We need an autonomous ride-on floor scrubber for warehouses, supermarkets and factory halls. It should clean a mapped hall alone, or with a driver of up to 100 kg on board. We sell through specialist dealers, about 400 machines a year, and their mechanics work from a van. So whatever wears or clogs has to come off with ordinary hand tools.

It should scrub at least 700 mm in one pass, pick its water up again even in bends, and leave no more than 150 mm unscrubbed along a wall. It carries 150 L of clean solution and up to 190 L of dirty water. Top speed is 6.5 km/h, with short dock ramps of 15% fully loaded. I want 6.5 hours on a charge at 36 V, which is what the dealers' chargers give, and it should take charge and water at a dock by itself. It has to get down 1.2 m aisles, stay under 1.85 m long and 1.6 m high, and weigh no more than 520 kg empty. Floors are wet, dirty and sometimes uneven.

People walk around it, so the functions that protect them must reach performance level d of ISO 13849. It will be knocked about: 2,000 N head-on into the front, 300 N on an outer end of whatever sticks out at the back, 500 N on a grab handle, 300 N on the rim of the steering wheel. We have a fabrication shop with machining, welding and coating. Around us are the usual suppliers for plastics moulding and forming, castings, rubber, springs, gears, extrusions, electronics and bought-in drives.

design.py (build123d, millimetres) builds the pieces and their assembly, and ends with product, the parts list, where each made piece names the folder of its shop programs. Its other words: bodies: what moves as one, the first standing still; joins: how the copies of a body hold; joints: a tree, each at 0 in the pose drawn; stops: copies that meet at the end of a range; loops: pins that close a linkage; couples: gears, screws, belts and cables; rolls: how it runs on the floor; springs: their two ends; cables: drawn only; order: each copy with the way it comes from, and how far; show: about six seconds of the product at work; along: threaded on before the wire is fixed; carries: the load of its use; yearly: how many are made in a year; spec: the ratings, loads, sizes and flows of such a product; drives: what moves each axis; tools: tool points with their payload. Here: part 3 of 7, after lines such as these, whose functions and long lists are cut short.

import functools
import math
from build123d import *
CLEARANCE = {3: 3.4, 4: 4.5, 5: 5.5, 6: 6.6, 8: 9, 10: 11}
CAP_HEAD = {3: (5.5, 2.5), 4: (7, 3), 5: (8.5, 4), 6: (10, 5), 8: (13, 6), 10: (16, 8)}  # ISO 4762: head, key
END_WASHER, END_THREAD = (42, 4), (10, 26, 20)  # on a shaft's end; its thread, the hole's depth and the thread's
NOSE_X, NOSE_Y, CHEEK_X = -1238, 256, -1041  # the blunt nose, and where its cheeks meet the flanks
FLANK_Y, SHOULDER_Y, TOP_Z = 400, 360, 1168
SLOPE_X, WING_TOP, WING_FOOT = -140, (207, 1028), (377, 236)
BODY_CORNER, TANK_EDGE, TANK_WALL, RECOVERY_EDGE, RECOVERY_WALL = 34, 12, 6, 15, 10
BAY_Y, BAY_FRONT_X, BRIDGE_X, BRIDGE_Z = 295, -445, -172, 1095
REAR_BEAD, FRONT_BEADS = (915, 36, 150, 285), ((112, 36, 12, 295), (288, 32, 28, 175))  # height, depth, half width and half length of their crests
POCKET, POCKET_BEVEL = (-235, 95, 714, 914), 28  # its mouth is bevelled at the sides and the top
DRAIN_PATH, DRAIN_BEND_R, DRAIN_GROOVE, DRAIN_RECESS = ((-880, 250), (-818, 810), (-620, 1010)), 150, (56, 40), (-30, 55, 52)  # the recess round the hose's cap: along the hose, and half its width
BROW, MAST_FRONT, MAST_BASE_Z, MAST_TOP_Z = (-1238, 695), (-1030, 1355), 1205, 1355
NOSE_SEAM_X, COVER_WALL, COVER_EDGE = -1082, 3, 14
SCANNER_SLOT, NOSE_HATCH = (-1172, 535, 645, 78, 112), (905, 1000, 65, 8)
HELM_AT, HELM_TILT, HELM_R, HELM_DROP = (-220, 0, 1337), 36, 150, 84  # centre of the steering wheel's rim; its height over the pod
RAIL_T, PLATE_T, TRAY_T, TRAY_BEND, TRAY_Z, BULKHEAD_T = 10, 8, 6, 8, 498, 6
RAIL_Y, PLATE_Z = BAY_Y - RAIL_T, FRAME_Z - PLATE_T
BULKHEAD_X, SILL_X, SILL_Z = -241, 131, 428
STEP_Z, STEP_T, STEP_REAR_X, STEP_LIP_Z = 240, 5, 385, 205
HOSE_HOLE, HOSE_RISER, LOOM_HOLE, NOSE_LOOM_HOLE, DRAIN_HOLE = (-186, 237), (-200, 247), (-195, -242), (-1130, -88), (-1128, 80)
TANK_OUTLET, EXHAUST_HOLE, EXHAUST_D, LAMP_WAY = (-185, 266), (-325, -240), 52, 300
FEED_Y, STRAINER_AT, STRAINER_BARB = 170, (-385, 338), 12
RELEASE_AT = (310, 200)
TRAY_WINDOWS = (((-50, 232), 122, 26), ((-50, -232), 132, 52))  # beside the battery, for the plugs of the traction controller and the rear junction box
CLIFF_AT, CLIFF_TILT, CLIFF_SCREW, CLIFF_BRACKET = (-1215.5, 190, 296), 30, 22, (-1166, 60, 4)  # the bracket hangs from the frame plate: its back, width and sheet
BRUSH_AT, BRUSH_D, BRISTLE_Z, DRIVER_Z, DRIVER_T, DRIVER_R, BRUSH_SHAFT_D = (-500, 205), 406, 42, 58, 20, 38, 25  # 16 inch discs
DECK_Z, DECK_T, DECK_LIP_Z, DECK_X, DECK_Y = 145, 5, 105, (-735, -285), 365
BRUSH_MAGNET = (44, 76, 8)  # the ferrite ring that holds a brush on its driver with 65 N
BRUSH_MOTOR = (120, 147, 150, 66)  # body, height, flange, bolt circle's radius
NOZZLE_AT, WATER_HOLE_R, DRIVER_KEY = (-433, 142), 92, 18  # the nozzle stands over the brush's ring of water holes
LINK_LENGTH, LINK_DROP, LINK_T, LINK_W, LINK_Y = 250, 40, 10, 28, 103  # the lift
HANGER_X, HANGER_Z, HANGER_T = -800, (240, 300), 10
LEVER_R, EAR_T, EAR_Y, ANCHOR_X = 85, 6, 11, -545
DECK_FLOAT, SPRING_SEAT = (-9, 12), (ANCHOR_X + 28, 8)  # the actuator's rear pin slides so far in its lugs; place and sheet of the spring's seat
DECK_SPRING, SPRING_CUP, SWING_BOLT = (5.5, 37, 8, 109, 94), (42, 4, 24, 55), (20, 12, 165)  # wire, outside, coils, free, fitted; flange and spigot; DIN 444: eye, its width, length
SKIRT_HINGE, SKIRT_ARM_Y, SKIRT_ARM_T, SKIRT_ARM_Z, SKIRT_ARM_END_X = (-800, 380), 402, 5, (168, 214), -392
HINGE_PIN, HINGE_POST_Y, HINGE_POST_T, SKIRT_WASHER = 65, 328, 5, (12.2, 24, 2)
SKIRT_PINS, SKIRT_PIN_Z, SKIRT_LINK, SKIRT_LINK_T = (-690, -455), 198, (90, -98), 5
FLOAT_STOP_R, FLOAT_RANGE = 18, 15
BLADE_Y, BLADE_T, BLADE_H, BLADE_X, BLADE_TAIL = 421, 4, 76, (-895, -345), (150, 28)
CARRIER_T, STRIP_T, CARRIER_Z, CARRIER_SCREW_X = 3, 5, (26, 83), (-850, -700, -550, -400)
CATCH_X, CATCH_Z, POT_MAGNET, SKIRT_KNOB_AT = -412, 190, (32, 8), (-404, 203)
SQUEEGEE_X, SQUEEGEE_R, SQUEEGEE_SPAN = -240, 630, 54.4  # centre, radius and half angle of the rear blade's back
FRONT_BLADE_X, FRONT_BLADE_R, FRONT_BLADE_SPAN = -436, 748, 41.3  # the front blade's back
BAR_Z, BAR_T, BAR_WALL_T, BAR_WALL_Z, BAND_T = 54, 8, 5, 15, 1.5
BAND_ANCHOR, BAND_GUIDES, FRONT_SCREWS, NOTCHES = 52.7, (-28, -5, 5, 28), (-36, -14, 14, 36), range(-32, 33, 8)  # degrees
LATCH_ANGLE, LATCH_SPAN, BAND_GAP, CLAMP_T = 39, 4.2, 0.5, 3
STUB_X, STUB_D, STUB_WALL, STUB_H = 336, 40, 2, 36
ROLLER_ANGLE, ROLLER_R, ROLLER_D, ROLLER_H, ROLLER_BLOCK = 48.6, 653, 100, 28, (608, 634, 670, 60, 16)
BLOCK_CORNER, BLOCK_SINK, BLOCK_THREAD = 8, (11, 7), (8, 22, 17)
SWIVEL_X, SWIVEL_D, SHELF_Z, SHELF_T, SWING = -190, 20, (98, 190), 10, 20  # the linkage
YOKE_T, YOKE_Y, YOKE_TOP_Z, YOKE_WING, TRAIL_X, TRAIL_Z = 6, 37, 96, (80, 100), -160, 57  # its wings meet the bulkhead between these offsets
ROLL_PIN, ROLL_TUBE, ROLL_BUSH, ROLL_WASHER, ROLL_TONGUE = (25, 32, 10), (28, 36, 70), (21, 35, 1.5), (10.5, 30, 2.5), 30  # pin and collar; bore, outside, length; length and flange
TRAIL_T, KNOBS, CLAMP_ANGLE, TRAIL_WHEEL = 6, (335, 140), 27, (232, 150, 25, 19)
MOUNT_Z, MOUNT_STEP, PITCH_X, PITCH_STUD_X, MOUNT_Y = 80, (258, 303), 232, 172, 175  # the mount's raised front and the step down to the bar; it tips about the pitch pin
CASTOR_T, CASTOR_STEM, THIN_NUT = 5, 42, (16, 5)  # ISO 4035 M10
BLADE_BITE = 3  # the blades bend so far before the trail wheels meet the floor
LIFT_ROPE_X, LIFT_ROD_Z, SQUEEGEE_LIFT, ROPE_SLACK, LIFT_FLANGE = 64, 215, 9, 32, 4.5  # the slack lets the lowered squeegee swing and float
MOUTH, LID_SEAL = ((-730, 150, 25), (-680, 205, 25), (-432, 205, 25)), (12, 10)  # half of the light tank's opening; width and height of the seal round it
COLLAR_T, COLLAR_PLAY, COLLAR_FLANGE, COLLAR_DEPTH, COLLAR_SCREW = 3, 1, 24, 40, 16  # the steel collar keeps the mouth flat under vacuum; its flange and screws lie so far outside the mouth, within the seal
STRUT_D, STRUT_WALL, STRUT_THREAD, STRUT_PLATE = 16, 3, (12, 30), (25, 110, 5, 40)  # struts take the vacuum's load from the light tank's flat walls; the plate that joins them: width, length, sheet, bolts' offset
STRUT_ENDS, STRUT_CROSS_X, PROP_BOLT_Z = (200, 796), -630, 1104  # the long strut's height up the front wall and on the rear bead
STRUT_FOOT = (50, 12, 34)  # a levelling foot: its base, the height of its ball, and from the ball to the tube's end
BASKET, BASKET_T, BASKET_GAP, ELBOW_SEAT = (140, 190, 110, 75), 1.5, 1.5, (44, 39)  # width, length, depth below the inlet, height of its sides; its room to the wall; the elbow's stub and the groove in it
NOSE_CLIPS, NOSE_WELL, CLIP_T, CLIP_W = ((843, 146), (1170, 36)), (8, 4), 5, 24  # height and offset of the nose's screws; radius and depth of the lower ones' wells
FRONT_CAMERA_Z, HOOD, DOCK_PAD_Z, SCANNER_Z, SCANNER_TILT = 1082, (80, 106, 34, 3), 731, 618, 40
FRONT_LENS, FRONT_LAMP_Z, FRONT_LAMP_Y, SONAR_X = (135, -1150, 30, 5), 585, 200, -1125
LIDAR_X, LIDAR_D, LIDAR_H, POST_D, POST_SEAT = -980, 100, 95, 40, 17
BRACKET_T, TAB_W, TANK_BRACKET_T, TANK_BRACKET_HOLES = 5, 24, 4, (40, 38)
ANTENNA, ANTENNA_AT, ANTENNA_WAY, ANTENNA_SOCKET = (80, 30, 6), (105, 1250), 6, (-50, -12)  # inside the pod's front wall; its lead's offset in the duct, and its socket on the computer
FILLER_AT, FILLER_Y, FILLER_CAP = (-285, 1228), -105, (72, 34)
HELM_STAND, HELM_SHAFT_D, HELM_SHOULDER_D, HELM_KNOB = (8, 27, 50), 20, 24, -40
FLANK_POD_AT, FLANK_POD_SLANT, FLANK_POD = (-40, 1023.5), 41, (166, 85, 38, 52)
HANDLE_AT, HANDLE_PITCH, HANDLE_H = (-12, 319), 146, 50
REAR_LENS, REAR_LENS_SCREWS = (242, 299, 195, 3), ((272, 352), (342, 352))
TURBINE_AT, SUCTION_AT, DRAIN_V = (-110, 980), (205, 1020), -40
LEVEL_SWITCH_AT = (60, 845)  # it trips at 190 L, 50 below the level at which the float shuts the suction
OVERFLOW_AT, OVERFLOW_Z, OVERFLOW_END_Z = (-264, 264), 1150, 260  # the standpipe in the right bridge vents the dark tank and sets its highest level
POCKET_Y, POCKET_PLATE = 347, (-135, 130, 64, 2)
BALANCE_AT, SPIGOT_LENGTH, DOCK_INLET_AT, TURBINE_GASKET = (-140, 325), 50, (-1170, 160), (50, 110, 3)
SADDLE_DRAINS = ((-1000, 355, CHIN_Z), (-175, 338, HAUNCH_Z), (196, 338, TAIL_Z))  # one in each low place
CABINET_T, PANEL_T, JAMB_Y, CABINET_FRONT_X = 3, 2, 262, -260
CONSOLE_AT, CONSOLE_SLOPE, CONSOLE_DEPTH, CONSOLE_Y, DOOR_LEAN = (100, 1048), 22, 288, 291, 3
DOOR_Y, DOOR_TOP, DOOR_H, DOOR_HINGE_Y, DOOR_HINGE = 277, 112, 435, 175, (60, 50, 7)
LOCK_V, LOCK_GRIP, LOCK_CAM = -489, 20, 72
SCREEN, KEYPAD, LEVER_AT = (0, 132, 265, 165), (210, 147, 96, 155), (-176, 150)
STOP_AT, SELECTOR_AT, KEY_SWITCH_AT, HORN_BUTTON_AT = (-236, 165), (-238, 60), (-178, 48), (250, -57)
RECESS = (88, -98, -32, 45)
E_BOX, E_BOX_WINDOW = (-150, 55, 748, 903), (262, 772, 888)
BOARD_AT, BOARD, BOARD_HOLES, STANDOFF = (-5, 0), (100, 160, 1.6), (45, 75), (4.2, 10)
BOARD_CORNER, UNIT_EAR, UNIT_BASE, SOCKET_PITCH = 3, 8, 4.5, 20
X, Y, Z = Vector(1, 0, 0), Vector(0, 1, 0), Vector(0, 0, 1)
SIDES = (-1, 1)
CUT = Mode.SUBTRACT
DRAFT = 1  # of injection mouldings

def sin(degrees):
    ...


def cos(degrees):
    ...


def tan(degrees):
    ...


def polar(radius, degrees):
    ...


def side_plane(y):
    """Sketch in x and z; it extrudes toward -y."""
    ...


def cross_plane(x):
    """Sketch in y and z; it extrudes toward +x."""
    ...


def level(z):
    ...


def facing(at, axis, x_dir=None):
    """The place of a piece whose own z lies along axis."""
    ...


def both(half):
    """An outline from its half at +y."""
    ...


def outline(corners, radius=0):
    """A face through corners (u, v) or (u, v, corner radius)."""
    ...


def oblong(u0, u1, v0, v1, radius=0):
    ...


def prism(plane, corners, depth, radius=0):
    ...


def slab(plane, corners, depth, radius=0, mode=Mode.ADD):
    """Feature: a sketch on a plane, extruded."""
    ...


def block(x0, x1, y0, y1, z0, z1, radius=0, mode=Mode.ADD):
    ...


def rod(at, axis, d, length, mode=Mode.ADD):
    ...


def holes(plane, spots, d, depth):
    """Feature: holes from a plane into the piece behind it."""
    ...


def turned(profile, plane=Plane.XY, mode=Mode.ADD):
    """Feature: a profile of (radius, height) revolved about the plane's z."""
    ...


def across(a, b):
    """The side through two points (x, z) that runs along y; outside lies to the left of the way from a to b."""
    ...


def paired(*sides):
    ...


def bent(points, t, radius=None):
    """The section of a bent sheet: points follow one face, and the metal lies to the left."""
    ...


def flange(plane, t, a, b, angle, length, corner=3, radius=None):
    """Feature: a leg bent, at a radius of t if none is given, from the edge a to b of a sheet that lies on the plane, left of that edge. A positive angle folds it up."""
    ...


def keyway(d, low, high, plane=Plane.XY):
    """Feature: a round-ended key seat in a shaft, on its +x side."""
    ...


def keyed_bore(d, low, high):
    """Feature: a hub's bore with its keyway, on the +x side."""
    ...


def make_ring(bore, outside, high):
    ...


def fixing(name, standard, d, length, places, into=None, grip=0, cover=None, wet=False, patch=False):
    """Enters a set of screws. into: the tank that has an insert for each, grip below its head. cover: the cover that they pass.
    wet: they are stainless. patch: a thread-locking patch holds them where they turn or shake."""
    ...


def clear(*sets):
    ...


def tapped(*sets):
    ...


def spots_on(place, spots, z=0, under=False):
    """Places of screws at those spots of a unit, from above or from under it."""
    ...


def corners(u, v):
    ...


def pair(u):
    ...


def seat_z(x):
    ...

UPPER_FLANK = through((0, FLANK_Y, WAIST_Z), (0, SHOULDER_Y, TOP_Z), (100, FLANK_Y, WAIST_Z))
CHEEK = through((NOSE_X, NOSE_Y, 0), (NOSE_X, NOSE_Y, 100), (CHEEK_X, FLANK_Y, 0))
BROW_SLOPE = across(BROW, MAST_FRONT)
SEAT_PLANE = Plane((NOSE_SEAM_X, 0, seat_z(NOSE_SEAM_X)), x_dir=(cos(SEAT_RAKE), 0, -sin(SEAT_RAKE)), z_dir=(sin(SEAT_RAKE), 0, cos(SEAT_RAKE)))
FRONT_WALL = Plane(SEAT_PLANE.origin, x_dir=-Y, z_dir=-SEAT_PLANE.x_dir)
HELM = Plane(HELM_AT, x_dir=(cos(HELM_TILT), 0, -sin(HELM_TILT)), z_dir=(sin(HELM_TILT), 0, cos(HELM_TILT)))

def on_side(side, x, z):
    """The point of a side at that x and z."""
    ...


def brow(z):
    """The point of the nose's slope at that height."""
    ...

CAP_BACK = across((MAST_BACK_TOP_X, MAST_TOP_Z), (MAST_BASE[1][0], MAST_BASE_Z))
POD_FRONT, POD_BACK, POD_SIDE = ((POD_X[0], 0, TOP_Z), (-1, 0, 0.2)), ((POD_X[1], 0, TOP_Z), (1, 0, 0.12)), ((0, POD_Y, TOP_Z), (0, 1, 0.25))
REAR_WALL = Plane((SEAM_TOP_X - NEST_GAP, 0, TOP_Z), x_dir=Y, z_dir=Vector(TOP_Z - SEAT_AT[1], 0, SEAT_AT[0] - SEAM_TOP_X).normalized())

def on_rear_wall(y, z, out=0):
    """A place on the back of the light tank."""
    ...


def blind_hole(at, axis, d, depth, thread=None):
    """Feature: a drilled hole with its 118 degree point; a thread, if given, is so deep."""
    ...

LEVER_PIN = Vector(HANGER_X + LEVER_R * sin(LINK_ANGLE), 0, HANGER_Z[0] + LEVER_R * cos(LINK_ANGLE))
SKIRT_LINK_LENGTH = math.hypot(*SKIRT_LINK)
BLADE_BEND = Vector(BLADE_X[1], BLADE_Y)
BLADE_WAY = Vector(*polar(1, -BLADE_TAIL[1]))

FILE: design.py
@functools.cache
def make_link_hanger():
    with BuildPart() as hanger:
        slab(side_plane(HANGER_T / 2), [(HANGER_X - 55, PLATE_Z), (HANGER_X - 20, HANGER_Z[0] - 20, 14), (HANGER_X + 20, HANGER_Z[0] - 20, 14), (HANGER_X + 55, PLATE_Z)], HANGER_T)
        holes(side_plane(-HANGER_T / 2), [(HANGER_X, z) for z in HANGER_Z], 14, HANGER_T)
    return hanger.part


@functools.cache
def make_deck_link():
    with BuildPart() as link:
        slab(side_plane(LINK_T / 2), oblong(-18, LINK_LENGTH + 18, -LINK_W / 2 - 4, LINK_W / 2 + 4, LINK_W / 2 + 4), LINK_T)
        holes(side_plane(-LINK_T / 2), [(0, 0), (LINK_LENGTH, 0)], 10, LINK_T)
    return link.part


LIFT_TUBE = (30, 4, LINK_Y - LINK_T)


def make_lift_tube():
    d, wall, half = LIFT_TUBE
    with BuildPart() as tube:
        rod((0, -half, 0), Y, d, 2 * half)
        rod((0, -half, 0), Y, d - 2 * wall, 2 * half, mode=CUT)
    return tube.part


@functools.cache
def make_lift_lever():
    with BuildPart() as lever:
        slab(side_plane(EAR_T / 2), [(-24, -22, 20), (24, -22, 20), (14, LEVER_R + 14, 12), (-14, LEVER_R + 14, 12)], EAR_T)
        holes(side_plane(-EAR_T / 2), [(0, 0)], LIFT_TUBE[0] + 0.3, EAR_T)
        holes(side_plane(-EAR_T / 2), [(0, LEVER_R)], 10.2, EAR_T)
    return lever.part


@functools.cache
def make_actuator_lug():
    """The actuator's rear pin slides in its slot: forward against the spring while the brushes press, and to the rear end to lift the deck."""
    (front, rear), z, r = (ANCHOR_X + end for end in DECK_FLOAT), LEVER_PIN.Z, 5.1
    with BuildPart() as lug:
        slab(side_plane(EAR_T / 2), [(front - 55, PLATE_Z), (front - 16, z + 28, 10), (front - 16, z - 20, 12), (SPRING_SEAT[0], z - 20), (SPRING_SEAT[0], PLATE_Z)], EAR_T)
        slab(side_plane(EAR_T / 2), oblong(front - 5, rear + 5, z - r, z + r, r), EAR_T, mode=CUT)
    return lug.part


def make_spring_seat():
    (x, t), z = SPRING_SEAT, LEVER_PIN.Z
    with BuildPart() as seat:
        slab(cross_plane(x), [(-24, PLATE_Z), (-24, z - 24, 6), (24, z - 24, 6), (24, PLATE_Z)], t)
        holes(cross_plane(x + t), [(0, z)], CLEARANCE[10], t)
    return seat.part


def make_deck_spring():
    wire, outside, _, _, fitted = DECK_SPRING
    return make_ring(outside - 2 * wire, outside, fitted)


SPRING_CUP_PROFILE = [(SPRING_CUP[2] / 2 - 1, SPRING_CUP[3]), (SPRING_CUP[2] / 2, SPRING_CUP[3] - 1), (SPRING_CUP[2] / 2, 0), (SPRING_CUP[0] / 2, 0), (SPRING_CUP[0] / 2, -SPRING_CUP[1])]


def make_spring_cup():
    """Its spigot guides the spring; the nut behind it sets the brushes' pressure: 640 N as drawn, and the deck's own 450 N when it is backed off by 15."""
    with BuildPart() as cup:
        turned([(CLEARANCE[10] / 2, SPRING_CUP[3]), *SPRING_CUP_PROFILE, (CLEARANCE[10] / 2, -SPRING_CUP[1])])
    return cup.part


def make_swing_bolt():
    """From its eye toward +x."""
    eye, wide, long = SWING_BOLT
    with BuildPart() as bolt:
        rod((0, -wide / 2, 0), Y, eye, wide)
        rod((0, 0, 0), X, 10, long)
        holes(side_plane(-wide), [(0, 0)], 10.05, 2 * wide)
    return bolt.part


def make_deck_actuator():
    """The case, from its rear fork; the rod leaves toward -x."""
    with BuildPart() as case:
        slab(side_plane(EAR_Y - 0.5), [(-40, -12), (12, -12, 11), (12, 12, 11), (-40, 12)], 2 * EAR_Y - 1)
        block(-12, 12, -SWING_BOLT[1] / 2 - 0.1, SWING_BOLT[1] / 2 + 0.1, -12, 12, mode=CUT)
        slab(cross_plane(-76), oblong(-23, 68, -23, 23, 20), 36)
        rod((-76, 0, 0), -X, 38, 122)
        rod((-76, 45, 0), -X, 42, 95)
        rod((-198, 0, 0), X, 20.1, 130, mode=CUT)
        holes(side_plane(-EAR_Y), [(0, 0)], 10.05, 2 * EAR_Y)
    return case.part


def make_deck_actuator_rod():
    with BuildPart() as ram:
        rod((-11, 0, 0), X, 20, ANCHOR_X - LEVER_PIN.X - 77)
        holes(side_plane(-EAR_Y), [(0, 0)], 10.05, 2 * EAR_Y)
    return ram.part


@functools.cache
def make_brush_motor():
    """Brushless motor with its planetary gearbox; the flange stands on z = 0."""
    body, high, collar, bolts = BRUSH_MOTOR
    with BuildPart() as motor:
        turned([(16.05, -22), (40, -22, 2), (40, 0), (collar / 2 + 3, 0), (collar / 2 + 3, 10), (body / 2 - 6, 10), (body / 2 - 6, 50), (body / 2, 50), (body / 2, high - 26), (body / 2 + 2, high - 26), (body / 2 + 2, high, 6), (0, high), (0, 30), (16.05, 30)])
        holes(level(10), [polar(bolts + 2, a) for a in range(45, 360, 90)], CLEARANCE[8], 10)
        holes(level(high), [polar(bolts + 2, a) for a in range(45, 360, 90)], 15, high - 10)
        block(body / 2 - 4, body / 2 + 16, -18, 18, 70, 112, 4)  # socket of the lead
    return motor.part


@functools.cache
def make_brush_shaft():
    r, top = BRUSH_SHAFT_D / 2 - 0.01, DRIVER_Z + DRIVER_T
    with BuildPart() as shaft:
        turned([(5, DRIVER_Z + 0.5), (r, DRIVER_Z + 0.5), (r, top), (16, top), (16, DECK_Z + 29.9), (0, DECK_Z + 29.9), (0, DRIVER_Z + 26), (5, DRIVER_Z + 26)])
        keyway(BRUSH_SHAFT_D, DRIVER_Z + 1.5, DRIVER_Z + 1.5 + DRIVER_KEY)
    return shaft.part


def driver_outline(play):
    return [(*polar(2 * (DRIVER_R + play), a), 16 + play) for a in (0, 120, 240)]


@functools.cache
def make_brush_driver():
    with BuildPart() as driver:
        slab(Plane.XY, driver_outline(0), DRIVER_T)
        keyed_bore(BRUSH_SHAFT_D, 0, DRIVER_T)
    return driver.part


@functools.cache
def make_brush():
    """The rim on its back catches the water, which falls through the holes inside it."""
    r = BRUSH_D / 2
    with BuildPart() as brush:
        turned([(95, 0), (r, 0), (r - 17, BRISTLE_Z), (r - 13, BRISTLE_Z), (r - 13, DRIVER_Z, 8), (106, DRIVER_Z), (101, DRIVER_Z + 14), (98, DRIVER_Z + 14), (100, DRIVER_Z), (82, DRIVER_Z), (78, DRIVER_Z + DRIVER_T, 4), (0, DRIVER_Z + DRIVER_T), (0, BRISTLE_Z), (100, BRISTLE_Z)])
        add([prism(Plane.XY, oblong(r - 26, r + 1, -1.5, 1.5), BRISTLE_Z - 2).rotate(Axis.Z, a) for a in range(0, 360, 6)], mode=CUT)  # between the tufts
        slab(level(DRIVER_Z), driver_outline(0.4), DRIVER_T, mode=CUT)
        rod((0, 0, 0), Z, BRUSH_MAGNET[0], DRIVER_Z, mode=CUT)
        rod((0, 0, DRIVER_Z), -Z, BRUSH_MAGNET[1] - 0.08, BRUSH_MAGNET[2], mode=CUT)
        holes(level(DRIVER_Z), [polar(WATER_HOLE_R, a) for a in range(0, 360, 60)], 10, DRIVER_Z - BRISTLE_Z)
    return brush.part


@functools.cache
def make_nozzle():
    with BuildPart() as nozzle:
        slab(Plane.XY, [polar(9.2, a) for a in range(0, 360, 60)], 7)
        rod((0, 0, -14), Z, 10, 42)
        rod((0, 0, -14), Z, 6, 42, mode=CUT)
    return nozzle.part


POST_LEG_Z = DECK_Z + HINGE_PIN - 0.5 - HINGE_POST_T


def hinge_post(side):
    """Welded to the deck; its top leg holds the upper end of the skirt's hinge pin."""
    (x, y), t, web = SKIRT_HINGE, HINGE_POST_T, side_plane(HINGE_POST_Y)
    with BuildPart() as post:
        slab(web, [(x - 16, DECK_Z), (x + 110, DECK_Z), (x + 110, DECK_Z + 10), (x + 30, POST_LEG_Z - t), (x - 16, POST_LEG_Z - t)], t)
        flange(web, t, (x + 16, POST_LEG_Z - t), (x - 16, POST_LEG_Z - t), -90, y + 15 - HINGE_POST_Y - t, 10)
        holes(level(POST_LEG_Z + t), [SKIRT_HINGE], 12.2, t)
        if side < 0:
            mirror(about=Plane.XZ, mode=Mode.REPLACE)
    return post.part


def make_left_hinge_post():
    return hinge_post(-1)


def make_right_hinge_post():
    return hinge_post(1)


def skirt_arm(side):
    """Two tabs at its front are the knuckles of the hinge."""
    (x, y), t, (low, high) = SKIRT_HINGE, SKIRT_ARM_T, SKIRT_ARM_Z
    web, bottom, top = side_plane(SKIRT_ARM_Y), DECK_Z + SKIRT_WASHER[2] + 2 * t, POST_LEG_Z - 1 - 2 * t
    with BuildPart() as arm:
        slab(web, [(x - 42, bottom), (x + 40, bottom, 5), (x + 62, low, 10), (SKIRT_ARM_END_X, low, 6), (SKIRT_ARM_END_X, high, 6), (x + 26, high, 6), (x + 26, top, 4), (x - 42, top)], t)
        flange(web, t, (x - 42, bottom), (x + 16, bottom), 90, SKIRT_ARM_Y - 2 * t - y + 18)
        flange(web, t, (x + 16, top), (x - 42, top), 90, SKIRT_ARM_Y - 2 * t - y + 18)
        holes(level(high), [SKIRT_HINGE], 12.2, 80)
        holes(side_plane(SKIRT_ARM_Y - t), [SKIRT_KNOB_AT], 6, t)
        tapped("Skirt arm pin", "Float stop")
        if side < 0:
            mirror(about=Plane.XZ, mode=Mode.REPLACE)
    return arm.part


def make_left_skirt_arm():
    return skirt_arm(-1)


def make_right_skirt_arm():
    return skirt_arm(1)


@functools.cache
def make_skirt_link():
    """The stop screw's head in the larger hole limits its swing."""
    with BuildPart() as link:
        slab(side_plane(SKIRT_LINK_T / 2), oblong(-12, SKIRT_LINK_LENGTH + 12, -12, 12, 12), SKIRT_LINK_T)
        holes(side_plane(-SKIRT_LINK_T / 2), [(0, 0), (SKIRT_LINK_LENGTH, 0)], 8.2, SKIRT_LINK_T)
        holes(side_plane(-SKIRT_LINK_T / 2), [(FLOAT_STOP_R, 0)], round(CAP_HEAD[5][0] + 4 * FLOAT_STOP_R * sin(FLOAT_RANGE / 4) + 0.05, 1), SKIRT_LINK_T)
    return link.part


def blade_path(inward, front, tail):
    """The plan of the right skirt, so far inside the blade's back and so much shorter at its ends."""
    bend = BLADE_BEND + Vector(-inward * tan(BLADE_TAIL[1] / 2), -inward)
    end = BLADE_BEND + BLADE_WAY * (BLADE_TAIL[0] - tail) - Z.cross(BLADE_WAY) * inward
    return [(end.X, end.Y), (bend.X, bend.Y), (BLADE_X[0] + front, BLADE_Y - inward)]


def skirt_carrier(side):
    t, (low, high) = CARRIER_T, CARRIER_Z
    with BuildPart() as carrier:
        slab(level(low), bent(blade_path(-t, 22, 35), t, 60), high - 2 * t - low)
        block(BLADE_X[1] - 20, 0, 0, 500, BLADE_H - low, high, mode=CUT)
        flange(side_plane(BLADE_Y + t), t, (BLADE_X[1] - 20, high - 2 * t), (BLADE_X[0] + 22, high - 2 * t), 90, 26)
        clear("Blade screw")
        if side < 0:
            mirror(about=Plane.XZ, mode=Mode.REPLACE)
    return carrier.part


def make_left_skirt_carrier():
    return skirt_carrier(-1)


def make_right_skirt_carrier():
    return skirt_carrier(1)


@functools.cache
def make_carrier_lug():
    z = SKIRT_PIN_Z + SKIRT_LINK[1]
    with BuildPart() as lug:
        slab(side_plane(SKIRT_ARM_T / 2), [(-24, CARRIER_Z[1]), (10, CARRIER_Z[1]), (10, z + 12, 8), (-12, z + 12, 8)], SKIRT_ARM_T)
        holes(side_plane(-SKIRT_ARM_T / 2), [(0, z)], 6, SKIRT_ARM_T)
    return lug.part


@functools.cache
def make_skirt_blade():
    """Its holes lie at half height, so that it turns over."""
    with BuildPart() as blade:
        slab(Plane.XY, bent(blade_path(0, 0, 0), BLADE_T, 60 - BLADE_T), BLADE_H)
        clear("Blade screw")
    return blade.part


@functools.cache
def make_blade_strip():
    with BuildPart() as strip:
        slab(level(BLADE_H / 2 - 12), bent(blade_path(BLADE_T, 25, 45), STRIP_T, 60 - BLADE_T - STRIP_T), 24)
        tapped("Blade screw")
    return strip.part


CATCH_Y = SKIRT_ARM_Y - SKIRT_ARM_T - POT_MAGNET[1]


@functools.cache
def make_catch_bracket():
    with BuildPart() as bracket:
        slab(cross_plane(-15), bent([(-55, DECK_Z), (0, DECK_Z), (0, CATCH_Z + 15)], SKIRT_ARM_T), 30)
        holes(side_plane(-SKIRT_ARM_T), [(0, CATCH_Z)], 5, SKIRT_ARM_T)
    return bracket.part


@functools.cache
def make_pot_magnet():
    with BuildPart() as magnet:
        turned([(0, -8), (2.5, -8), (2.5, 0), (POT_MAGNET[0] / 2, 0), (POT_MAGNET[0] / 2, POT_MAGNET[1]), (0, POT_MAGNET[1])])
    return magnet.part


@functools.cache
def make_skirt_knob():
    """The skirt is pulled off its magnet by it."""
    with BuildPart() as knob:
        turned([(0, -SKIRT_ARM_T), (3, -SKIRT_ARM_T), (3, 0), (6, 0), (6, 10), (12.5, 14), (12.5, 21, 3), (0, 22)])
    return knob.part


def on_arc(centre, radius, angle, z):
    """A place on an upright arc, facing outward."""
    return facing((centre + radius * cos(angle), radius * sin(angle), z), (*polar(1, angle), 0), Z)


def arc_strip(centre, inner, t, span, low, high, middle=0):
    """Feature: an upright strip on an arc about (centre, 0), span degrees to each side of middle."""
    start = Plane((centre, 0, 0), x_dir=(*polar(1, middle - span), 0), z_dir=(*polar(1, middle - span - 90), 0))
    revolve(start * outline(oblong(inner, inner + t, low, high)), Axis((centre, 0, 0), Z), 2 * span)


UNDER_BAR = BAR_Z - BAR_T
BAND_SCREW_Z, LATCH_Z = UNDER_BAR / 2, (BAR_WALL_Z + UNDER_BAR) / 2  # the blades' holes lie at half height, so that they turn over
TRAIL_SLEEVE = (32, 14, YOKE_Y - 1.5)
TRAIL_FLOOR, PITCH_Z = TRAIL_Z - ROLL_TUBE[1] / 2, MOUNT_Z - TRAIL_SLEEVE[0] / 2
TRAIL_SLEEVES = [facing((x, 0, z), Y) for x, z in ((TRAIL_X, TRAIL_Z), (PITCH_X, PITCH_Z))]
ROLL_AXIS = facing((TRAIL_X + TRAIL_SLEEVE[0] / 2, 0, TRAIL_Z), X)
ROLL_SEAT = ROLL_PIN[2] + 0.1 + ROLL_BUSH[2]
ROLL_END = ROLL_SEAT + ROLL_TUBE[2] + ROLL_BUSH[2] + 0.1
ROLL_RANGE = math.degrees(math.atan2(ROLL_TUBE[1] / 2, ROLL_TONGUE) - math.asin(TRAIL_SLEEVE[0] / 2 / math.hypot(ROLL_TUBE[1] / 2, ROLL_TONGUE)))
REAR_WALL_R, FRONT_BAND_R = SQUEEGEE_R - BLADE_T - BAR_WALL_T, FRONT_BLADE_R - BLADE_T - BAND_T
ROLLER_BLOCKS = [Pos(SQUEEGEE_X, 0, 0) * Rot(0, 0, s * ROLLER_ANGLE) * Pos(ROLLER_R, 0, BAR_Z) for s in SIDES]
BLOCK_SCREWS, BLOCK_FOOT_Z = [(SQUEEGEE_R - 13 - ROLLER_R, s * 14) for s in SIDES], -29

BLADE_CLAMPS = [Pos(FRONT_BLADE_X, 0, 0) * Rot(0, 0, s * CLAMP_ANGLE) * Pos(FRONT_BAND_R - 0.1, 0, BAR_Z) for s in SIDES]
CLAMP_KNOB_X = 19
CASTORS = [Pos(TRAIL_WHEEL[0], s * TRAIL_WHEEL[1], TRAIL_WHEEL[2] + BLADE_BITE) for s in SIDES]
TRAIL_WHEELS = [at * facing((0, -TRAIL_WHEEL[3] / 2, 0), Y) for at in CASTORS]
STAR_KNOBS = [*[Pos(KNOBS[0], s * KNOBS[1], BAR_Z + TRAIL_T) for s in SIDES], *[at * Pos(CLAMP_KNOB_X, 0, CLAMP_T) for at in BLADE_CLAMPS]]
SWIVEL_LOW, SWIVEL_TOP, SWIVEL_PIN_R = YOKE_TOP_Z - YOKE_T - 4, SHELF_Z[1] + SHELF_T + 1.6, SWIVEL_D / 2 - 0.02
LIFT_STROKE = round((LIFT_ROPE_X - TRAIL_X) * sin(SQUEEGEE_LIFT) + ROPE_SLACK)
LIFT_FEET = [(x, y - 20) for x, y in corners(29, 36)]

fixing("Band screw", "ISO7380", 5, 12, [on_arc(SQUEEGEE_X, SQUEEGEE_R + BAND_T, a, BAND_SCREW_Z) for a in (-BAND_ANCHOR, *BAND_GUIDES, BAND_ANCHOR)], wet=True)
fixing("Front band screw", "ISO7380", 5, 12, [on_arc(FRONT_BLADE_X, FRONT_BAND_R - 0.02, a, BAND_SCREW_Z) * Rot(180, 0, 0) for a in FRONT_SCREWS], wet=True)
fixing("Roller block screw", "ISO4762", 6, 16, [p for at in ROLLER_BLOCKS for p in spots_on(at, BLOCK_SCREWS, ROLLER_BLOCK[4] - BLOCK_SINK[1])], wet=True)
fixing("Roller pin", "ISO7379", 10, 20, [at * Pos(0, 0, ROLLER_BLOCK[4] + 20) for at in ROLLER_BLOCKS], wet=True, patch=True)
fixing("Trail wheel pin", "ISO7379", 8, 25, [at * facing((0, 15, 0), Y) for at in CASTORS], wet=True, patch=True)
fixing("Trail pin", "ISO7379", 12, 2 * YOKE_Y + YOKE_T, [at * Pos(0, 0, -YOKE_Y - YOKE_T) * Rot(180, 0, 0) for at in TRAIL_SLEEVES], wet=True, patch=True)
fixing("Roll screw", "ISO4762", 10, 20, [ROLL_AXIS * Pos(0, 0, ROLL_END + ROLL_WASHER[2])], wet=True, patch=True)
fixing("Pitch screw", "ISO4762", 8, 70, [facing((PITCH_STUD_X, 0, TRAIL_FLOOR - TRAIL_T), -Z)], wet=True, patch=True)
fixing("Swivel screw", "ISO4762", 10, 20, [Pos(SWIVEL_X, 0, SWIVEL_TOP + END_WASHER[1])], patch=True)
fixing("Squeegee actuator screw", "ISO4762", 5, 10, spots_on(Pos(LIFT_ROPE_X, 0, TRAY_Z - TRAY_T), LIFT_FEET, -LIFT_FLANGE, True))


def make_squeegee_bar():
    ends = [[(centre + r * cos(a), r * sin(a)) for a in (-span, 0, span)] for centre, r, span in ((SQUEEGEE_X, SQUEEGEE_R + BAND_T, SQUEEGEE_SPAN), (FRONT_BLADE_X, FRONT_BAND_R + 3.5, FRONT_BLADE_SPAN + 0.4))]
    with BuildPart() as bar:
        with BuildSketch(level(UNDER_BAR)):
            with BuildLine():
                for points in ends:
                    ThreePointArc(*points)
                for k in (0, 2):
                    Line(ends[0][k], ends[1][k])
            make_face()
        extrude(amount=BAR_T)
        holes(level(BAR_Z), [(STUB_X, 0)], STUB_D - 2 * STUB_WALL, BAR_T)
        holes(level(BAR_Z), [tuple(at.position)[:2] for at in STAR_KNOBS], 8, BAR_T)
        tapped("Roller block screw")
    return bar.part


def make_bar_rear_wall():
    with BuildPart() as wall:
        arc_strip(SQUEEGEE_X, REAR_WALL_R, BAR_WALL_T, SQUEEGEE_SPAN - 0.5, BAR_WALL_Z, UNDER_BAR)
        tapped("Band screw")
    return wall.part


def make_bar_front_wall():
    with BuildPart() as wall:
        arc_strip(FRONT_BLADE_X, FRONT_BLADE_R, BAR_WALL_T, FRONT_BLADE_SPAN - 2, BAR_WALL_Z, UNDER_BAR)
        tapped("Front band screw")
    return wall.part


def make_rear_blade():
    with BuildPart() as blade:
        arc_strip(SQUEEGEE_X, SQUEEGEE_R - BLADE_T, BLADE_T, SQUEEGEE_SPAN + 0.3, 0, UNDER_BAR)
        clear("Band screw")
    return blade.part


def make_front_blade():
    """Its notches let water and air into the suction chamber."""
    with BuildPart() as blade:
        arc_strip(FRONT_BLADE_X, FRONT_BLADE_R - BLADE_T, BLADE_T, FRONT_BLADE_SPAN, 0, UNDER_BAR)
        for a in NOTCHES:
            for z in (0, UNDER_BAR):
                slab(Plane(on_arc(FRONT_BLADE_X, FRONT_BLADE_R - 2 * BLADE_T, a, z)), oblong(-10, 10, -3, 3), 3 * BLADE_T, mode=CUT)
        clear("Front band screw")
    return blade.part


def rear_band(first, last):
    """A screw anchors its outer end; on the others it slides, as the latch draws it round the blade."""
    with BuildPart() as band:
        arc_strip(SQUEEGEE_X, SQUEEGEE_R, BAND_T, (last - first) / 2, BAR_WALL_Z, UNDER_BAR, (first + last) / 2)
        clear("Band screw")
        for a in BAND_GUIDES:
            slab(Plane(on_arc(SQUEEGEE_X, SQUEEGEE_R - 1, a, BAND_SCREW_Z)), oblong(-3, 3, -7, 7, 3), BAND_T + 2, mode=CUT)
    return band.part


def make_rear_band():
    return rear_band(0.3 - SQUEEGEE_SPAN, LATCH_ANGLE - BAND_GAP)


def make_short_band():
    return rear_band(LATCH_ANGLE + BAND_GAP, SQUEEGEE_SPAN - 0.3)


def make_front_band():
    with BuildPart() as band:
        arc_strip(FRONT_BLADE_X, FRONT_BAND_R, BAND_T, FRONT_BLADE_SPAN - 0.5, BAR_WALL_Z, UNDER_BAR)
        clear("Front band screw")
    return band.part


def make_band_latch():
    """Base, link and keeper across the gap between the two bands, on the +x side of the squeegee's centre; drawn shut"""
    r = SQUEEGEE_R + BAND_T
    with BuildPart() as latch:
        for s in SIDES:
            arc_strip(0, r, 2, (LATCH_SPAN - 2 * BAND_GAP) / 2, LATCH_Z - 8, LATCH_Z + 8, s * (LATCH_SPAN / 2 + BAND_GAP))
        block(r + 1, r + 6, -32, 32, LATCH_Z - 6, LATCH_Z + 6)
    return latch.part


def make_latch_lever():
    r = SQUEEGEE_R + BAND_T + 6
    with BuildPart() as lever:
        slab(level(LATCH_Z - 9), [(r, -34), (r + 4, -34, 2), (r + 11, 18, 4), (r + 7, 32, 2), (r, 32)], 18)
    return lever.part


def make_hose_stub():
    with BuildPart() as stub:
        turned(oblong(STUB_D / 2 - STUB_WALL, STUB_D / 2, 0, STUB_H))
    return stub.part


@functools.cache
def make_roller_block():
    """About the roller's axis; it sits on the bar at z = 0 and hangs down behind the band."""
    (inner, step, outer), (long, high) = (r - ROLLER_R for r in ROLLER_BLOCK[:3]), ROLLER_BLOCK[3:]
    with BuildPart() as blk:
        block(inner, outer, -long / 2, long / 2, BLOCK_FOOT_Z, high, BLOCK_CORNER)
        block(inner, step, -long / 2, long / 2, -BAR_Z, 0, mode=CUT)
        holes(level(high), BLOCK_SCREWS, CLEARANCE[6], high)
        holes(level(high), BLOCK_SCREWS, *BLOCK_SINK)
        blind_hole((0, 0, high), -Z, *BLOCK_THREAD)
    return blk.part


@functools.cache
def make_wall_roller():
    with BuildPart() as roller:
        turned([(5.05, 0), (ROLLER_D / 2, 0, 4), (ROLLER_D / 2, ROLLER_H, 3), (ROLLER_D / 2 - 8, ROLLER_H), (ROLLER_D / 2 - 12, 19), (5.05, 19)])
    return roller.part


@functools.cache
def make_blade_clamp():
    """It presses the front band against its blade."""
    with BuildPart() as clamp:
        slab(side_plane(12), bent([(CLAMP_KNOB_X + 11, CLAMP_T), (-CLAMP_T, CLAMP_T), (-CLAMP_T, BAR_WALL_Z + 5 - BAR_Z)], CLAMP_T), 24)
        holes(level(CLAMP_T), [(CLAMP_KNOB_X, 0)], CLEARANCE[8], CLAMP_T)
    return clamp.part


@functools.cache
def make_star_knob():
    with BuildPart() as knob:
        turned([(0, -14), (4, -14), (4, 0), (9, 0), (9, 14), (24, 18), (25, 32, 3), (0, 33)])
        holes(level(34), [polar(29, a) for a in range(0, 360, 60)], 19, 22)
    return knob.part


def make_trailing_arm():
    """A channel. Its tongue lies under the trail sleeve and ends the roll."""
    out, low, front, rear = YOKE_Y + TRAIL_T, TRAIL_FLOOR - TRAIL_T, TRAIL_X + 34, PITCH_X + 14
    with BuildPart() as arm:
        slab(cross_plane(front), bent([(-out, PITCH_Z + 13), (-out, low), (out, low), (out, PITCH_Z + 13)], TRAIL_T), rear - front)
        slab(level(low), [(front, -ROLL_TONGUE), (front, ROLL_TONGUE), (TRAIL_X - 10, ROLL_TONGUE, 4), (TRAIL_X - 10, -ROLL_TONGUE, 4)], TRAIL_T)
        holes(side_plane(-out), [(PITCH_X, PITCH_Z)], 12.2, TRAIL_T)
        holes(side_plane(YOKE_Y), [(PITCH_X, PITCH_Z)], 10, TRAIL_T)
        holes(level(TRAIL_FLOOR), [(LIFT_ROPE_X, 0)], CLEARANCE[8], TRAIL_T)
        holes(level(TRAIL_FLOOR), [(-10, 0), (120, 0)], 16, TRAIL_T)  # drains
        tapped("Pitch screw")
    return arm.part


def make_squeegee_mount():
    """The bar hangs on it by two knobs in slots that are open to the rear, and breaks away when it snags."""
    (x, y), (top, foot), end, w = KNOBS, MOUNT_STEP, KNOBS[0] + 14, CLEARANCE[8] / 2
    with BuildPart() as mount:
        slab(side_plane(MOUNT_Y), bent([(PITCH_STUD_X - 20, MOUNT_Z), (top, MOUNT_Z), (foot, BAR_Z), (end, BAR_Z)], TRAIL_T), 2 * MOUNT_Y)
        slab(Plane.XY, both([(PITCH_STUD_X - 16, 24, 10), (PITCH_X - 22, MOUNT_Y, 10), (end, MOUNT_Y, 8), (end, y + w + 3), (x + 9, y + w), (x - w, y + w, w), (x - w, y - w, w), (x + 9, y - w), (end, y - w - 3), (end, 55, 8), (top - 8, 55, 6), (top - 8, 0)]), 2 * MOUNT_Z, mode=Mode.INTERSECT)
        holes(level(MOUNT_Z + TRAIL_T), [tuple(at.position)[:2] for at in CASTORS], CLEARANCE[10], TRAIL_T)
        holes(level(MOUNT_Z + TRAIL_T), [(PITCH_STUD_X, 0)], 10, TRAIL_T)
    return mount.part


@functools.cache
def make_trail_sleeve():
    d, bore, half = TRAIL_SLEEVE
    with BuildPart() as sleeve:
        turned([(bore / 2 + 0.5, -half), (d / 2 - 0.5, -half), (d / 2, 0.5 - half), (d / 2, half - 0.5), (d / 2 - 0.5, half), (bore / 2 + 0.5, half), (bore / 2, half - 0.5), (bore / 2, 0.5 - half)])
    return sleeve.part


@functools.cache
def make_trail_wheel():
    with BuildPart() as wheel:
        turned([(4.05, 0), (TRAIL_WHEEL[2], 0, 4), (TRAIL_WHEEL[2], TRAIL_WHEEL[3], 4), (4.05, TRAIL_WHEEL[3])])
    return wheel.part


@functools.cache
def make_castor_fork():
    """About the wheel's axle; two nuts on its stem set how far the blades bend."""
    t, half, top = CASTOR_T, 10, TRAIL_WHEEL[2] + 3
    with BuildPart() as fork:
        slab(cross_plane(-13), [(-half - t, -9), (-half, -9), (-half, top), (half, top), (half, -9), (half + t, -9), (half + t, top + t, t), (-half - t, top + t, t)], 26)
        rod((0, 0, top + t), Z, 10, CASTOR_STEM)
        holes(side_plane(half), [(0, 0)], 8.1, t)
        holes(side_plane(-half - t), [(0, 0)], 6, t)
    return fork.part


ROLL_PROFILE = [(ROLL_PIN[1] / 2, 0), (ROLL_PIN[1] / 2, ROLL_PIN[2]), (ROLL_PIN[0] / 2 - 0.02, ROLL_PIN[2]), (ROLL_PIN[0] / 2 - 0.02, ROLL_END - 0.8), (ROLL_PIN[0] / 2 - 0.82, ROLL_END)]


def make_roll_pin():
    """The squeegee rocks on it, and so follows a floor that lies aslant."""
    with BuildPart() as pin:
        turned([(0, 0), *ROLL_PROFILE, (0, ROLL_END)])
        blind_hole((0, 0, ROLL_END), -Z, *END_THREAD)
    return pin.part


def make_roll_tube():
    return make_ring(*ROLL_TUBE)


def make_yoke():
    """The front edges of its wings lie flat on the bulkhead at the ends of the swing."""
    t, web, pin = YOKE_T, level(YOKE_TOP_Z - YOKE_T), TRAIL_X - SWIVEL_X
    wing = [((BULKHEAD_X - SWIVEL_X + y * sin(SWING)) / cos(SWING), y) for y in YOKE_WING]
    edge, front, rear, leg = YOKE_Y - t, pin - 17, pin + 24, YOKE_TOP_Z - 2 * t - TRAIL_Z + 15
    with BuildPart() as yoke:
        slab(web, both([(-30, 30), *wing, (-2, YOKE_WING[1], 5), (front - t, YOKE_Y + 2 * t), (front - t, edge - t), (front, edge - t), (front, edge), (rear, edge)]), t)
        flange(web, t, (rear, edge), (front, edge), -90, leg, 8)
        flange(web, t, (front, -edge), (rear, -edge), -90, leg, 8)
        holes(level(YOKE_TOP_Z), [(0, 0)], SWIVEL_D + 0.2, t)
        holes(side_plane(-YOKE_Y - t), [(pin, TRAIL_Z)], 12.2, t)
        holes(side_plane(YOKE_Y), [(pin, TRAIL_Z)], 10, t)
    return yoke.part


def make_swivel_pin():
    r, low = SWIVEL_PIN_R, SWIVEL_LOW
    with BuildPart() as pin:
        turned([(0, low), (r - 0.8, low), (r, low + 0.8), (r, SWIVEL_TOP - 0.8), (r - 0.8, SWIVEL_TOP), (0, SWIVEL_TOP)])
        blind_hole((0, 0, SWIVEL_TOP), -Z, *END_THREAD)
    return pin.part


@functools.cache
def make_swivel_shelf():
    with BuildPart() as shelf:
        slab(Plane.XY, both([(BULKHEAD_X - SWIVEL_X, 45), (26, 24, 18)]), SHELF_T)
        holes(level(SHELF_T), [(0, 0)], 23, SHELF_T)
    return shelf.part


def make_squeegee_actuator():
    """It hangs from its flange at z = 0."""
    with BuildPart() as case:
        block(-36, 36, -68, 26, -LIFT_FLANGE, 0, 6)
        block(-21, 21, -66, 22, -44, -LIFT_FLANGE, 19)
        rod((0, 0, -44), -Z, 38, 150)
        rod((0, -44, -44), -Z, 40, 85)
        rod((0, 0, -194), Z, 20.1, 145, mode=CUT)
        holes(Plane.XY, LIFT_FEET, CLEARANCE[5], LIFT_FLANGE)
    return case.part


def make_squeegee_actuator_rod():
    with BuildPart() as ram:
        rod((0, 0, -10), Z, 20, TRAY_Z - TRAY_T - 49 - LIFT_STROKE - LIFT_ROD_Z + 10)
        holes(side_plane(-10), [(0, 0)], 8, 20)
    return ram.part


def make_eye_bolt():
    """DIN 580, M8."""
    with BuildPart() as eye:
        turned([(0, -13), (4, -13), (4, 0), (10, 0), (8, 6), (0, 6)])
        rod((0, -4, 18), Y, 36, 8)
        rod((0, -4, 18), Y, 20, 8, mode=CUT)
    return eye.part


def on_side_plane(side, at, x_dir=None):
    """A place on a flat side, facing outward, with its x level."""
    normal = Vector(side[1]).normalized()
    return facing(at, normal, x_dir or Z.cross(normal))


def on_brow(y, z):
    return on_side_plane(BROW_SLOPE, brow(z) + Y * y)


def on_back(side, y, z):
    """A place on a side that runs along y."""
    normal, point = Vector(side[1]), Vector(0, y, z)
    return on_side_plane(side, point - X * ((point - Vector(side[0])).dot(normal) / normal.X))


def on_flanks(side, x, z, slant=0):
    """The places on a side and on its twin, left and right."""
    return [on_side_plane(twin, on_side(twin, x, z)) * Rot(0, 0, 90 * (s + 1) + s * slant) for s, twin in zip(SIDES, paired(side))]


def on_front_wall(y, v, out=0):
    return FRONT_WALL.location * Pos(-y, v, out)


def from_inside(place, spots, wall=COVER_WALL):
    return spots_on(place, spots, -wall, True)


TANK_BRACKETS = [on_front_wall(s * 220, 0) for s in SIDES]
CLIP_FEET = [FRONT_WALL.to_local_coords(brow(z)).Y - 42 for z, _ in NOSE_CLIPS]
FRONT_CAMERA, DOCK_PAD = on_brow(0, FRONT_CAMERA_Z), on_brow(0, DOCK_PAD_Z)
CAMERA_FACE = facing(FRONT_CAMERA.position - X * HOOD[2], -X, -Y)  # the hood's rim stands upright, and the camera looks level
HOOD_FLOOR = Plane(CAMERA_FACE.inverse() * FRONT_CAMERA)
CLIFF_SENSORS = [Pos(CLIFF_AT[0], s * CLIFF_AT[1], CLIFF_AT[2]) for s in SIDES]
CLIP_BASES, CLIP_SUNK = (FRONT_BEADS[1][1], 0), (NOSE_WELL[1], 0)  # the lower clips stand on a bead, and under a well
SCANNER = facing((SCANNER_SLOT[0], 0, SCANNER_Z), -X, Y)
FRONT_LAMPS = [facing((NOSE_X, s * FRONT_LAMP_Y, FRONT_LAMP_Z), -X) for s in SIDES]
FRONT_LENSES = [Pos(0, 0, FRONT_LAMP_Z) * Rot(180 * (s < 0), 0, 0) for s in SIDES]
SONARS = on_flanks(CHEEK, SONAR_X, FRONT_LAMP_Z)
MAST_CAMERAS, LID_BUFFER = [on_brow(0, 1252), on_back(CAP_BACK, 38, 1290)], on_back(CAP_BACK, -42, 1293)
LIDAR = Pos(LIDAR_X, 0, MAST_TOP_Z + 0.5)
POST_Z = (MAST_BASE_Z + BRACKET_T, LIDAR.position.Z + POST_SEAT)
FILLER = on_flanks(POD_SIDE, *FILLER_AT)[0]
ANTENNA_PLACE = on_back(POD_FRONT, *ANTENNA_AT) * Pos(0, 0, -COVER_WALL)
POD_FACE = HELM.offset(-HELM_DROP)
HELM_UNIT = POD_FACE.location * Pos(0, 0, -HELM_STAND[0] - BRACKET_T)
FLANK_PODS = on_flanks(UPPER_FLANK, *FLANK_POD_AT, FLANK_POD_SLANT)
POD_EYE = Plane(((FLANK_POD[0] / 2 + FLANK_POD[3]) / 2, 0, FLANK_POD[2] / 2), x_dir=Y, z_dir=(FLANK_POD[2], 0, FLANK_POD[0] / 2 - FLANK_POD[3]))
FLANK_POD_SCREWS, POD_WELL, PLUG_HEIGHTS = [(-55, 0), (-8, 0)], (8, 4), (12.5, 22.5)  # its two screws lie under flush plugs
WING_SLOPE = across((SLOPE_X, TOP_Z), WING_TOP)
HANDLES = [on_back(WING_SLOPE, s * HANDLE_AT[1], TOP_Z + (WING_TOP[1] - TOP_Z) * (HANDLE_AT[0] - SLOPE_X) / (WING_TOP[0] - SLOPE_X)) * Rot(0, 0, 90) for s in SIDES]
REAR_LENS_H = WING_FOOT[1] - REAR_LENS[2]
LAMP_HOLES = [facing((LAMP_WAY, s * (REAR_LENS[1] + REAR_LENS_H / 2 * tan(DRAFT)), WING_FOOT[1] - REAR_LENS_H / 2), (0, -s, -tan(DRAFT))) for s in SIDES]
REAR_LAMPS = [at * Pos(0, 0, -REAR_LENS[3]) * Rot(180, 0, 0) for at in LAMP_HOLES]  # they shine outward, into the lenses
TURBINE, LEVEL_SWITCH = (on_rear_wall(*at, REAR_BEAD[1]) for at in (TURBINE_AT, LEVEL_SWITCH_AT))
TURBINE_SCREWS = [polar(84, a) for a in (30, 150, 270)]
TURBINE_HORN = Rot(0, 0, -35) * facing((-48, -85, 68), -Y)
HOSE_ELBOWS = [on_rear_wall(*SUCTION_AT, REAR_BEAD[1]), on_front_wall(DRAIN_HOLE[1], DRAIN_V)]
OUTLETS = [facing((TANK_OUTLET[0], s * BAY_Y, TANK_OUTLET[1]), -Y * s) for s in SIDES]
SPOUT, OVERFLOW = Pos(FILLER_AT[0], FILLER_Y, TOP_Z), facing((*OVERFLOW_AT, BRIDGE_Z), -Z)
DRAIN_BOSSES = [facing((x, s * y, z), -Z, X) for s in SIDES for x, y, z in SADDLE_DRAINS]
DRAIN_COCK = DRAIN_BOSSES.pop(4)
POCKET_PLACE = Pos(POCKET_PLATE[0], POCKET_Y, POCKET[2])
BALANCE_SPIGOTS = [facing((BALANCE_AT[0], s * BAY_Y, BALANCE_AT[1]), -Y * s) for s in SIDES]  # they pass the frame's sides; their hose is clamped on from below
DOCK_INLET = facing((*DOCK_INLET_AT, seat_z(DOCK_INLET_AT[0])), SEAT_PLANE.z_dir)
DRAIN_WAY = (Vector(DRAIN_PATH[2][0], 0, DRAIN_PATH[2][1]) - Vector(DRAIN_PATH[1][0], 0, DRAIN_PATH[1][1])).normalized()
DRAIN_CLIP = facing(Vector(DRAIN_PATH[2][0], FLANK_Y - DRAIN_GROOVE[1], DRAIN_PATH[2][1]) - DRAIN_WAY * 52, Y, DRAIN_WAY)
BASKET_PLACE = HOSE_ELBOWS[0] * Pos(0, 0, -RECOVERY_WALL - BASKET_GAP) * Rot(-90, 0, 0)
BALL_DEPTH = RECOVERY_WALL + STRUT_FOOT[1]
STRUT_BALLS = [on_front_wall(0, STRUT_ENDS[0], -BALL_DEPTH).position, on_rear_wall(0, STRUT_ENDS[1], REAR_BEAD[1] - BALL_DEPTH).position]
STRUT_WAY = (STRUT_BALLS[1] - STRUT_BALLS[0]).normalized()
CROSSING = STRUT_BALLS[0] + STRUT_WAY * ((STRUT_CROSS_X - STRUT_BALLS[0].X) / STRUT_WAY.X)
BRACE = Plane(CROSSING, x_dir=STRUT_WAY, z_dir=STRUT_WAY.cross(Y)).offset(-STRUT_D - STRUT_PLATE[2])  # on the flank struts' axis, with its x along the long strut
PROP_Y = MOUTH[2][1] - COLLAR_PLAY + STRUT_D / 2
PROP_AXES = [BRACE.from_local_coords((STRUT_D, s * PROP_Y)) for s in SIDES]
PROP_HEAD, PROP_BALL = (PROP_BOLT_Z - PROP_AXES[0].Z) / BRACE.z_dir.Z, (BALL_DEPTH - SEAT_PLANE.to_local_coords(PROP_AXES[0]).Z) / BRACE.z_dir.dot(SEAT_PLANE.z_dir)
FLANK_BALL = FLANK_Y - BALL_DEPTH
STRUT_FEET = [*[(at + BRACE.z_dir * PROP_BALL, BRACE.z_dir, SEAT_PLANE.z_dir) for at in PROP_AXES], *[(BRACE.origin + Y * s * FLANK_BALL, -Y * s, -Y * s) for s in SIDES],
              (STRUT_BALLS[0], STRUT_WAY, -FRONT_WALL.z_dir), (STRUT_BALLS[1], -STRUT_WAY, -REAR_WALL.z_dir)]  # ball, way of its stud, way of its base

CONSOLE = Plane((CONSOLE_AT[0], 0, CONSOLE_AT[1]), x_dir=Y, z_dir=(sin(CONSOLE_SLOPE), 0, cos(CONSOLE_SLOPE)))
FASCIA = Plane(CONSOLE.origin, x_dir=Y, z_dir=(cos(DOOR_LEAN), 0, sin(DOOR_LEAN)))
DOOR_HINGES = [FASCIA.location * Pos(s * DOOR_HINGE_Y, -DOOR_TOP, 0) for s in SIDES]
LOCK = FASCIA.location * Pos(0, LOCK_V, 0)
STOP_BUTTON, SELECTOR, KEY_SWITCH, LEVER = (CONSOLE.location * Pos(*at) for at in (STOP_AT, SELECTOR_AT, KEY_SWITCH_AT, LEVER_AT))
HORN_BUTTON, REAR_CAMERA = FASCIA.location * Pos(*HORN_BUTTON_AT), FASCIA.location * Pos(0, RECESS[2] - 16, -RECESS[3])
SCREEN_PLACE, KEYPAD_PLACE = CONSOLE.location * Pos(*SCREEN[:2]), CONSOLE.location * Pos(*KEYPAD[:2])
SCREEN_STUDS, LEVER_STUDS = corners(SCREEN[2] / 2 - 7, SCREEN[3] / 2 - 7), [(0, -42), (0, 42)]
STUD_NUTS = [*from_inside(SCREEN_PLACE, SCREEN_STUDS, PANEL_T), *from_inside(LEVER, LEVER_STUDS, PANEL_T)]
E_FLOOR = E_BOX[2] + PANEL_T
BOARD_PLACE = Pos(*BOARD_AT, E_BOX[2] + STANDOFF[1])


def on_bulkhead(face, y, z):
    """A place on the bulkhead's front (-1) or rear (1)."""
    return facing((BULKHEAD_X - BULKHEAD_T * (face < 0), y, z), X * face, Y)


def in_e_box(x, y):
    return Pos(x, y, E_FLOOR) * Rot(0, 0, 90)


# Sealed units on two ears: place, length, width, height, sockets
UNITS = {"Traction controller": (Pos(*TRAY_WINDOWS[0][0], TRAY_Z), 170, 54, 130, 6), "Rear junction box": (Pos(*TRAY_WINDOWS[1][0], TRAY_Z + UNIT_BASE) * Rot(180, 0, 0), 130, 50, 26, 6),
         "Safety relay": (facing((-1124, -180, PLATE_Z), -Z, Y), 84, 50, 30, 4),
         "Brush controller": (on_bulkhead(-1, -100, 335), 130, 90, 42, 4), "Front junction box": (on_bulkhead(-1, -100, 425), 130, 50, 26, 6),
         "Nose junction box": (on_front_wall(0, 198), 260, 50, 26, 13),
         "Computer": (Pos(-48, 182, E_FLOOR), 150, 130, 55, 7), "Converter": (in_e_box(-108, 34), 110, 64, 32, 3), "Fuse block": (in_e_box(-114, -152), 190, 56, 34, 9),
         "Main fuse": (in_e_box(-52, -155), 90, 34, 30, 4), "Contactor": (in_e_box(10, -185), 130, 52, 70, 3)}
PUMP, VALVE, FEED_TEE, HORN = on_bulkhead(-1, 190, 430), on_bulkhead(-1, 70, 330), on_bulkhead(1, FEED_Y, TANK_OUTLET[1]), on_bulkhead(-1, -205, 290)
STRAINER, BRAKE_RELEASE = facing((STRAINER_AT[0], BAY_Y, STRAINER_AT[1]), Y, Z), facing((*RELEASE_AT, STEP_Z - STEP_T), -Z, X)


def ears(*names):
    return [p for name in names for p in spots_on(UNITS[name][0], pair(UNITS[name][1] / 2 + UNIT_EAR), UNIT_BASE)]


def feet(*places):
    return [p for at in places for p in spots_on(at, [(0, s * 40) for s in SIDES], UNIT_BASE)]


fixing("Tank bracket screw", "ISO4762", 8, 16, [at * Pos(0, TANK_BRACKET_HOLES[0], TANK_BRACKET_T) for at in TANK_BRACKETS], "recovery", TANK_BRACKET_T)
fixing("Tank foot screw", "ISO4762", 8, 16, [at * Pos(0, TANK_BRACKET_T, TANK_BRACKET_HOLES[1]) * Rot(-90, 0, 0) for at in TANK_BRACKETS], "saddle", TANK_BRACKET_T)
fixing("Clip screw", "ISO4762", 6, 16, [on_front_wall(s * y, v, base + CLIP_T) for (_, y), v, base in zip(NOSE_CLIPS, CLIP_FEET, CLIP_BASES) for s in SIDES], "recovery", CLIP_T)
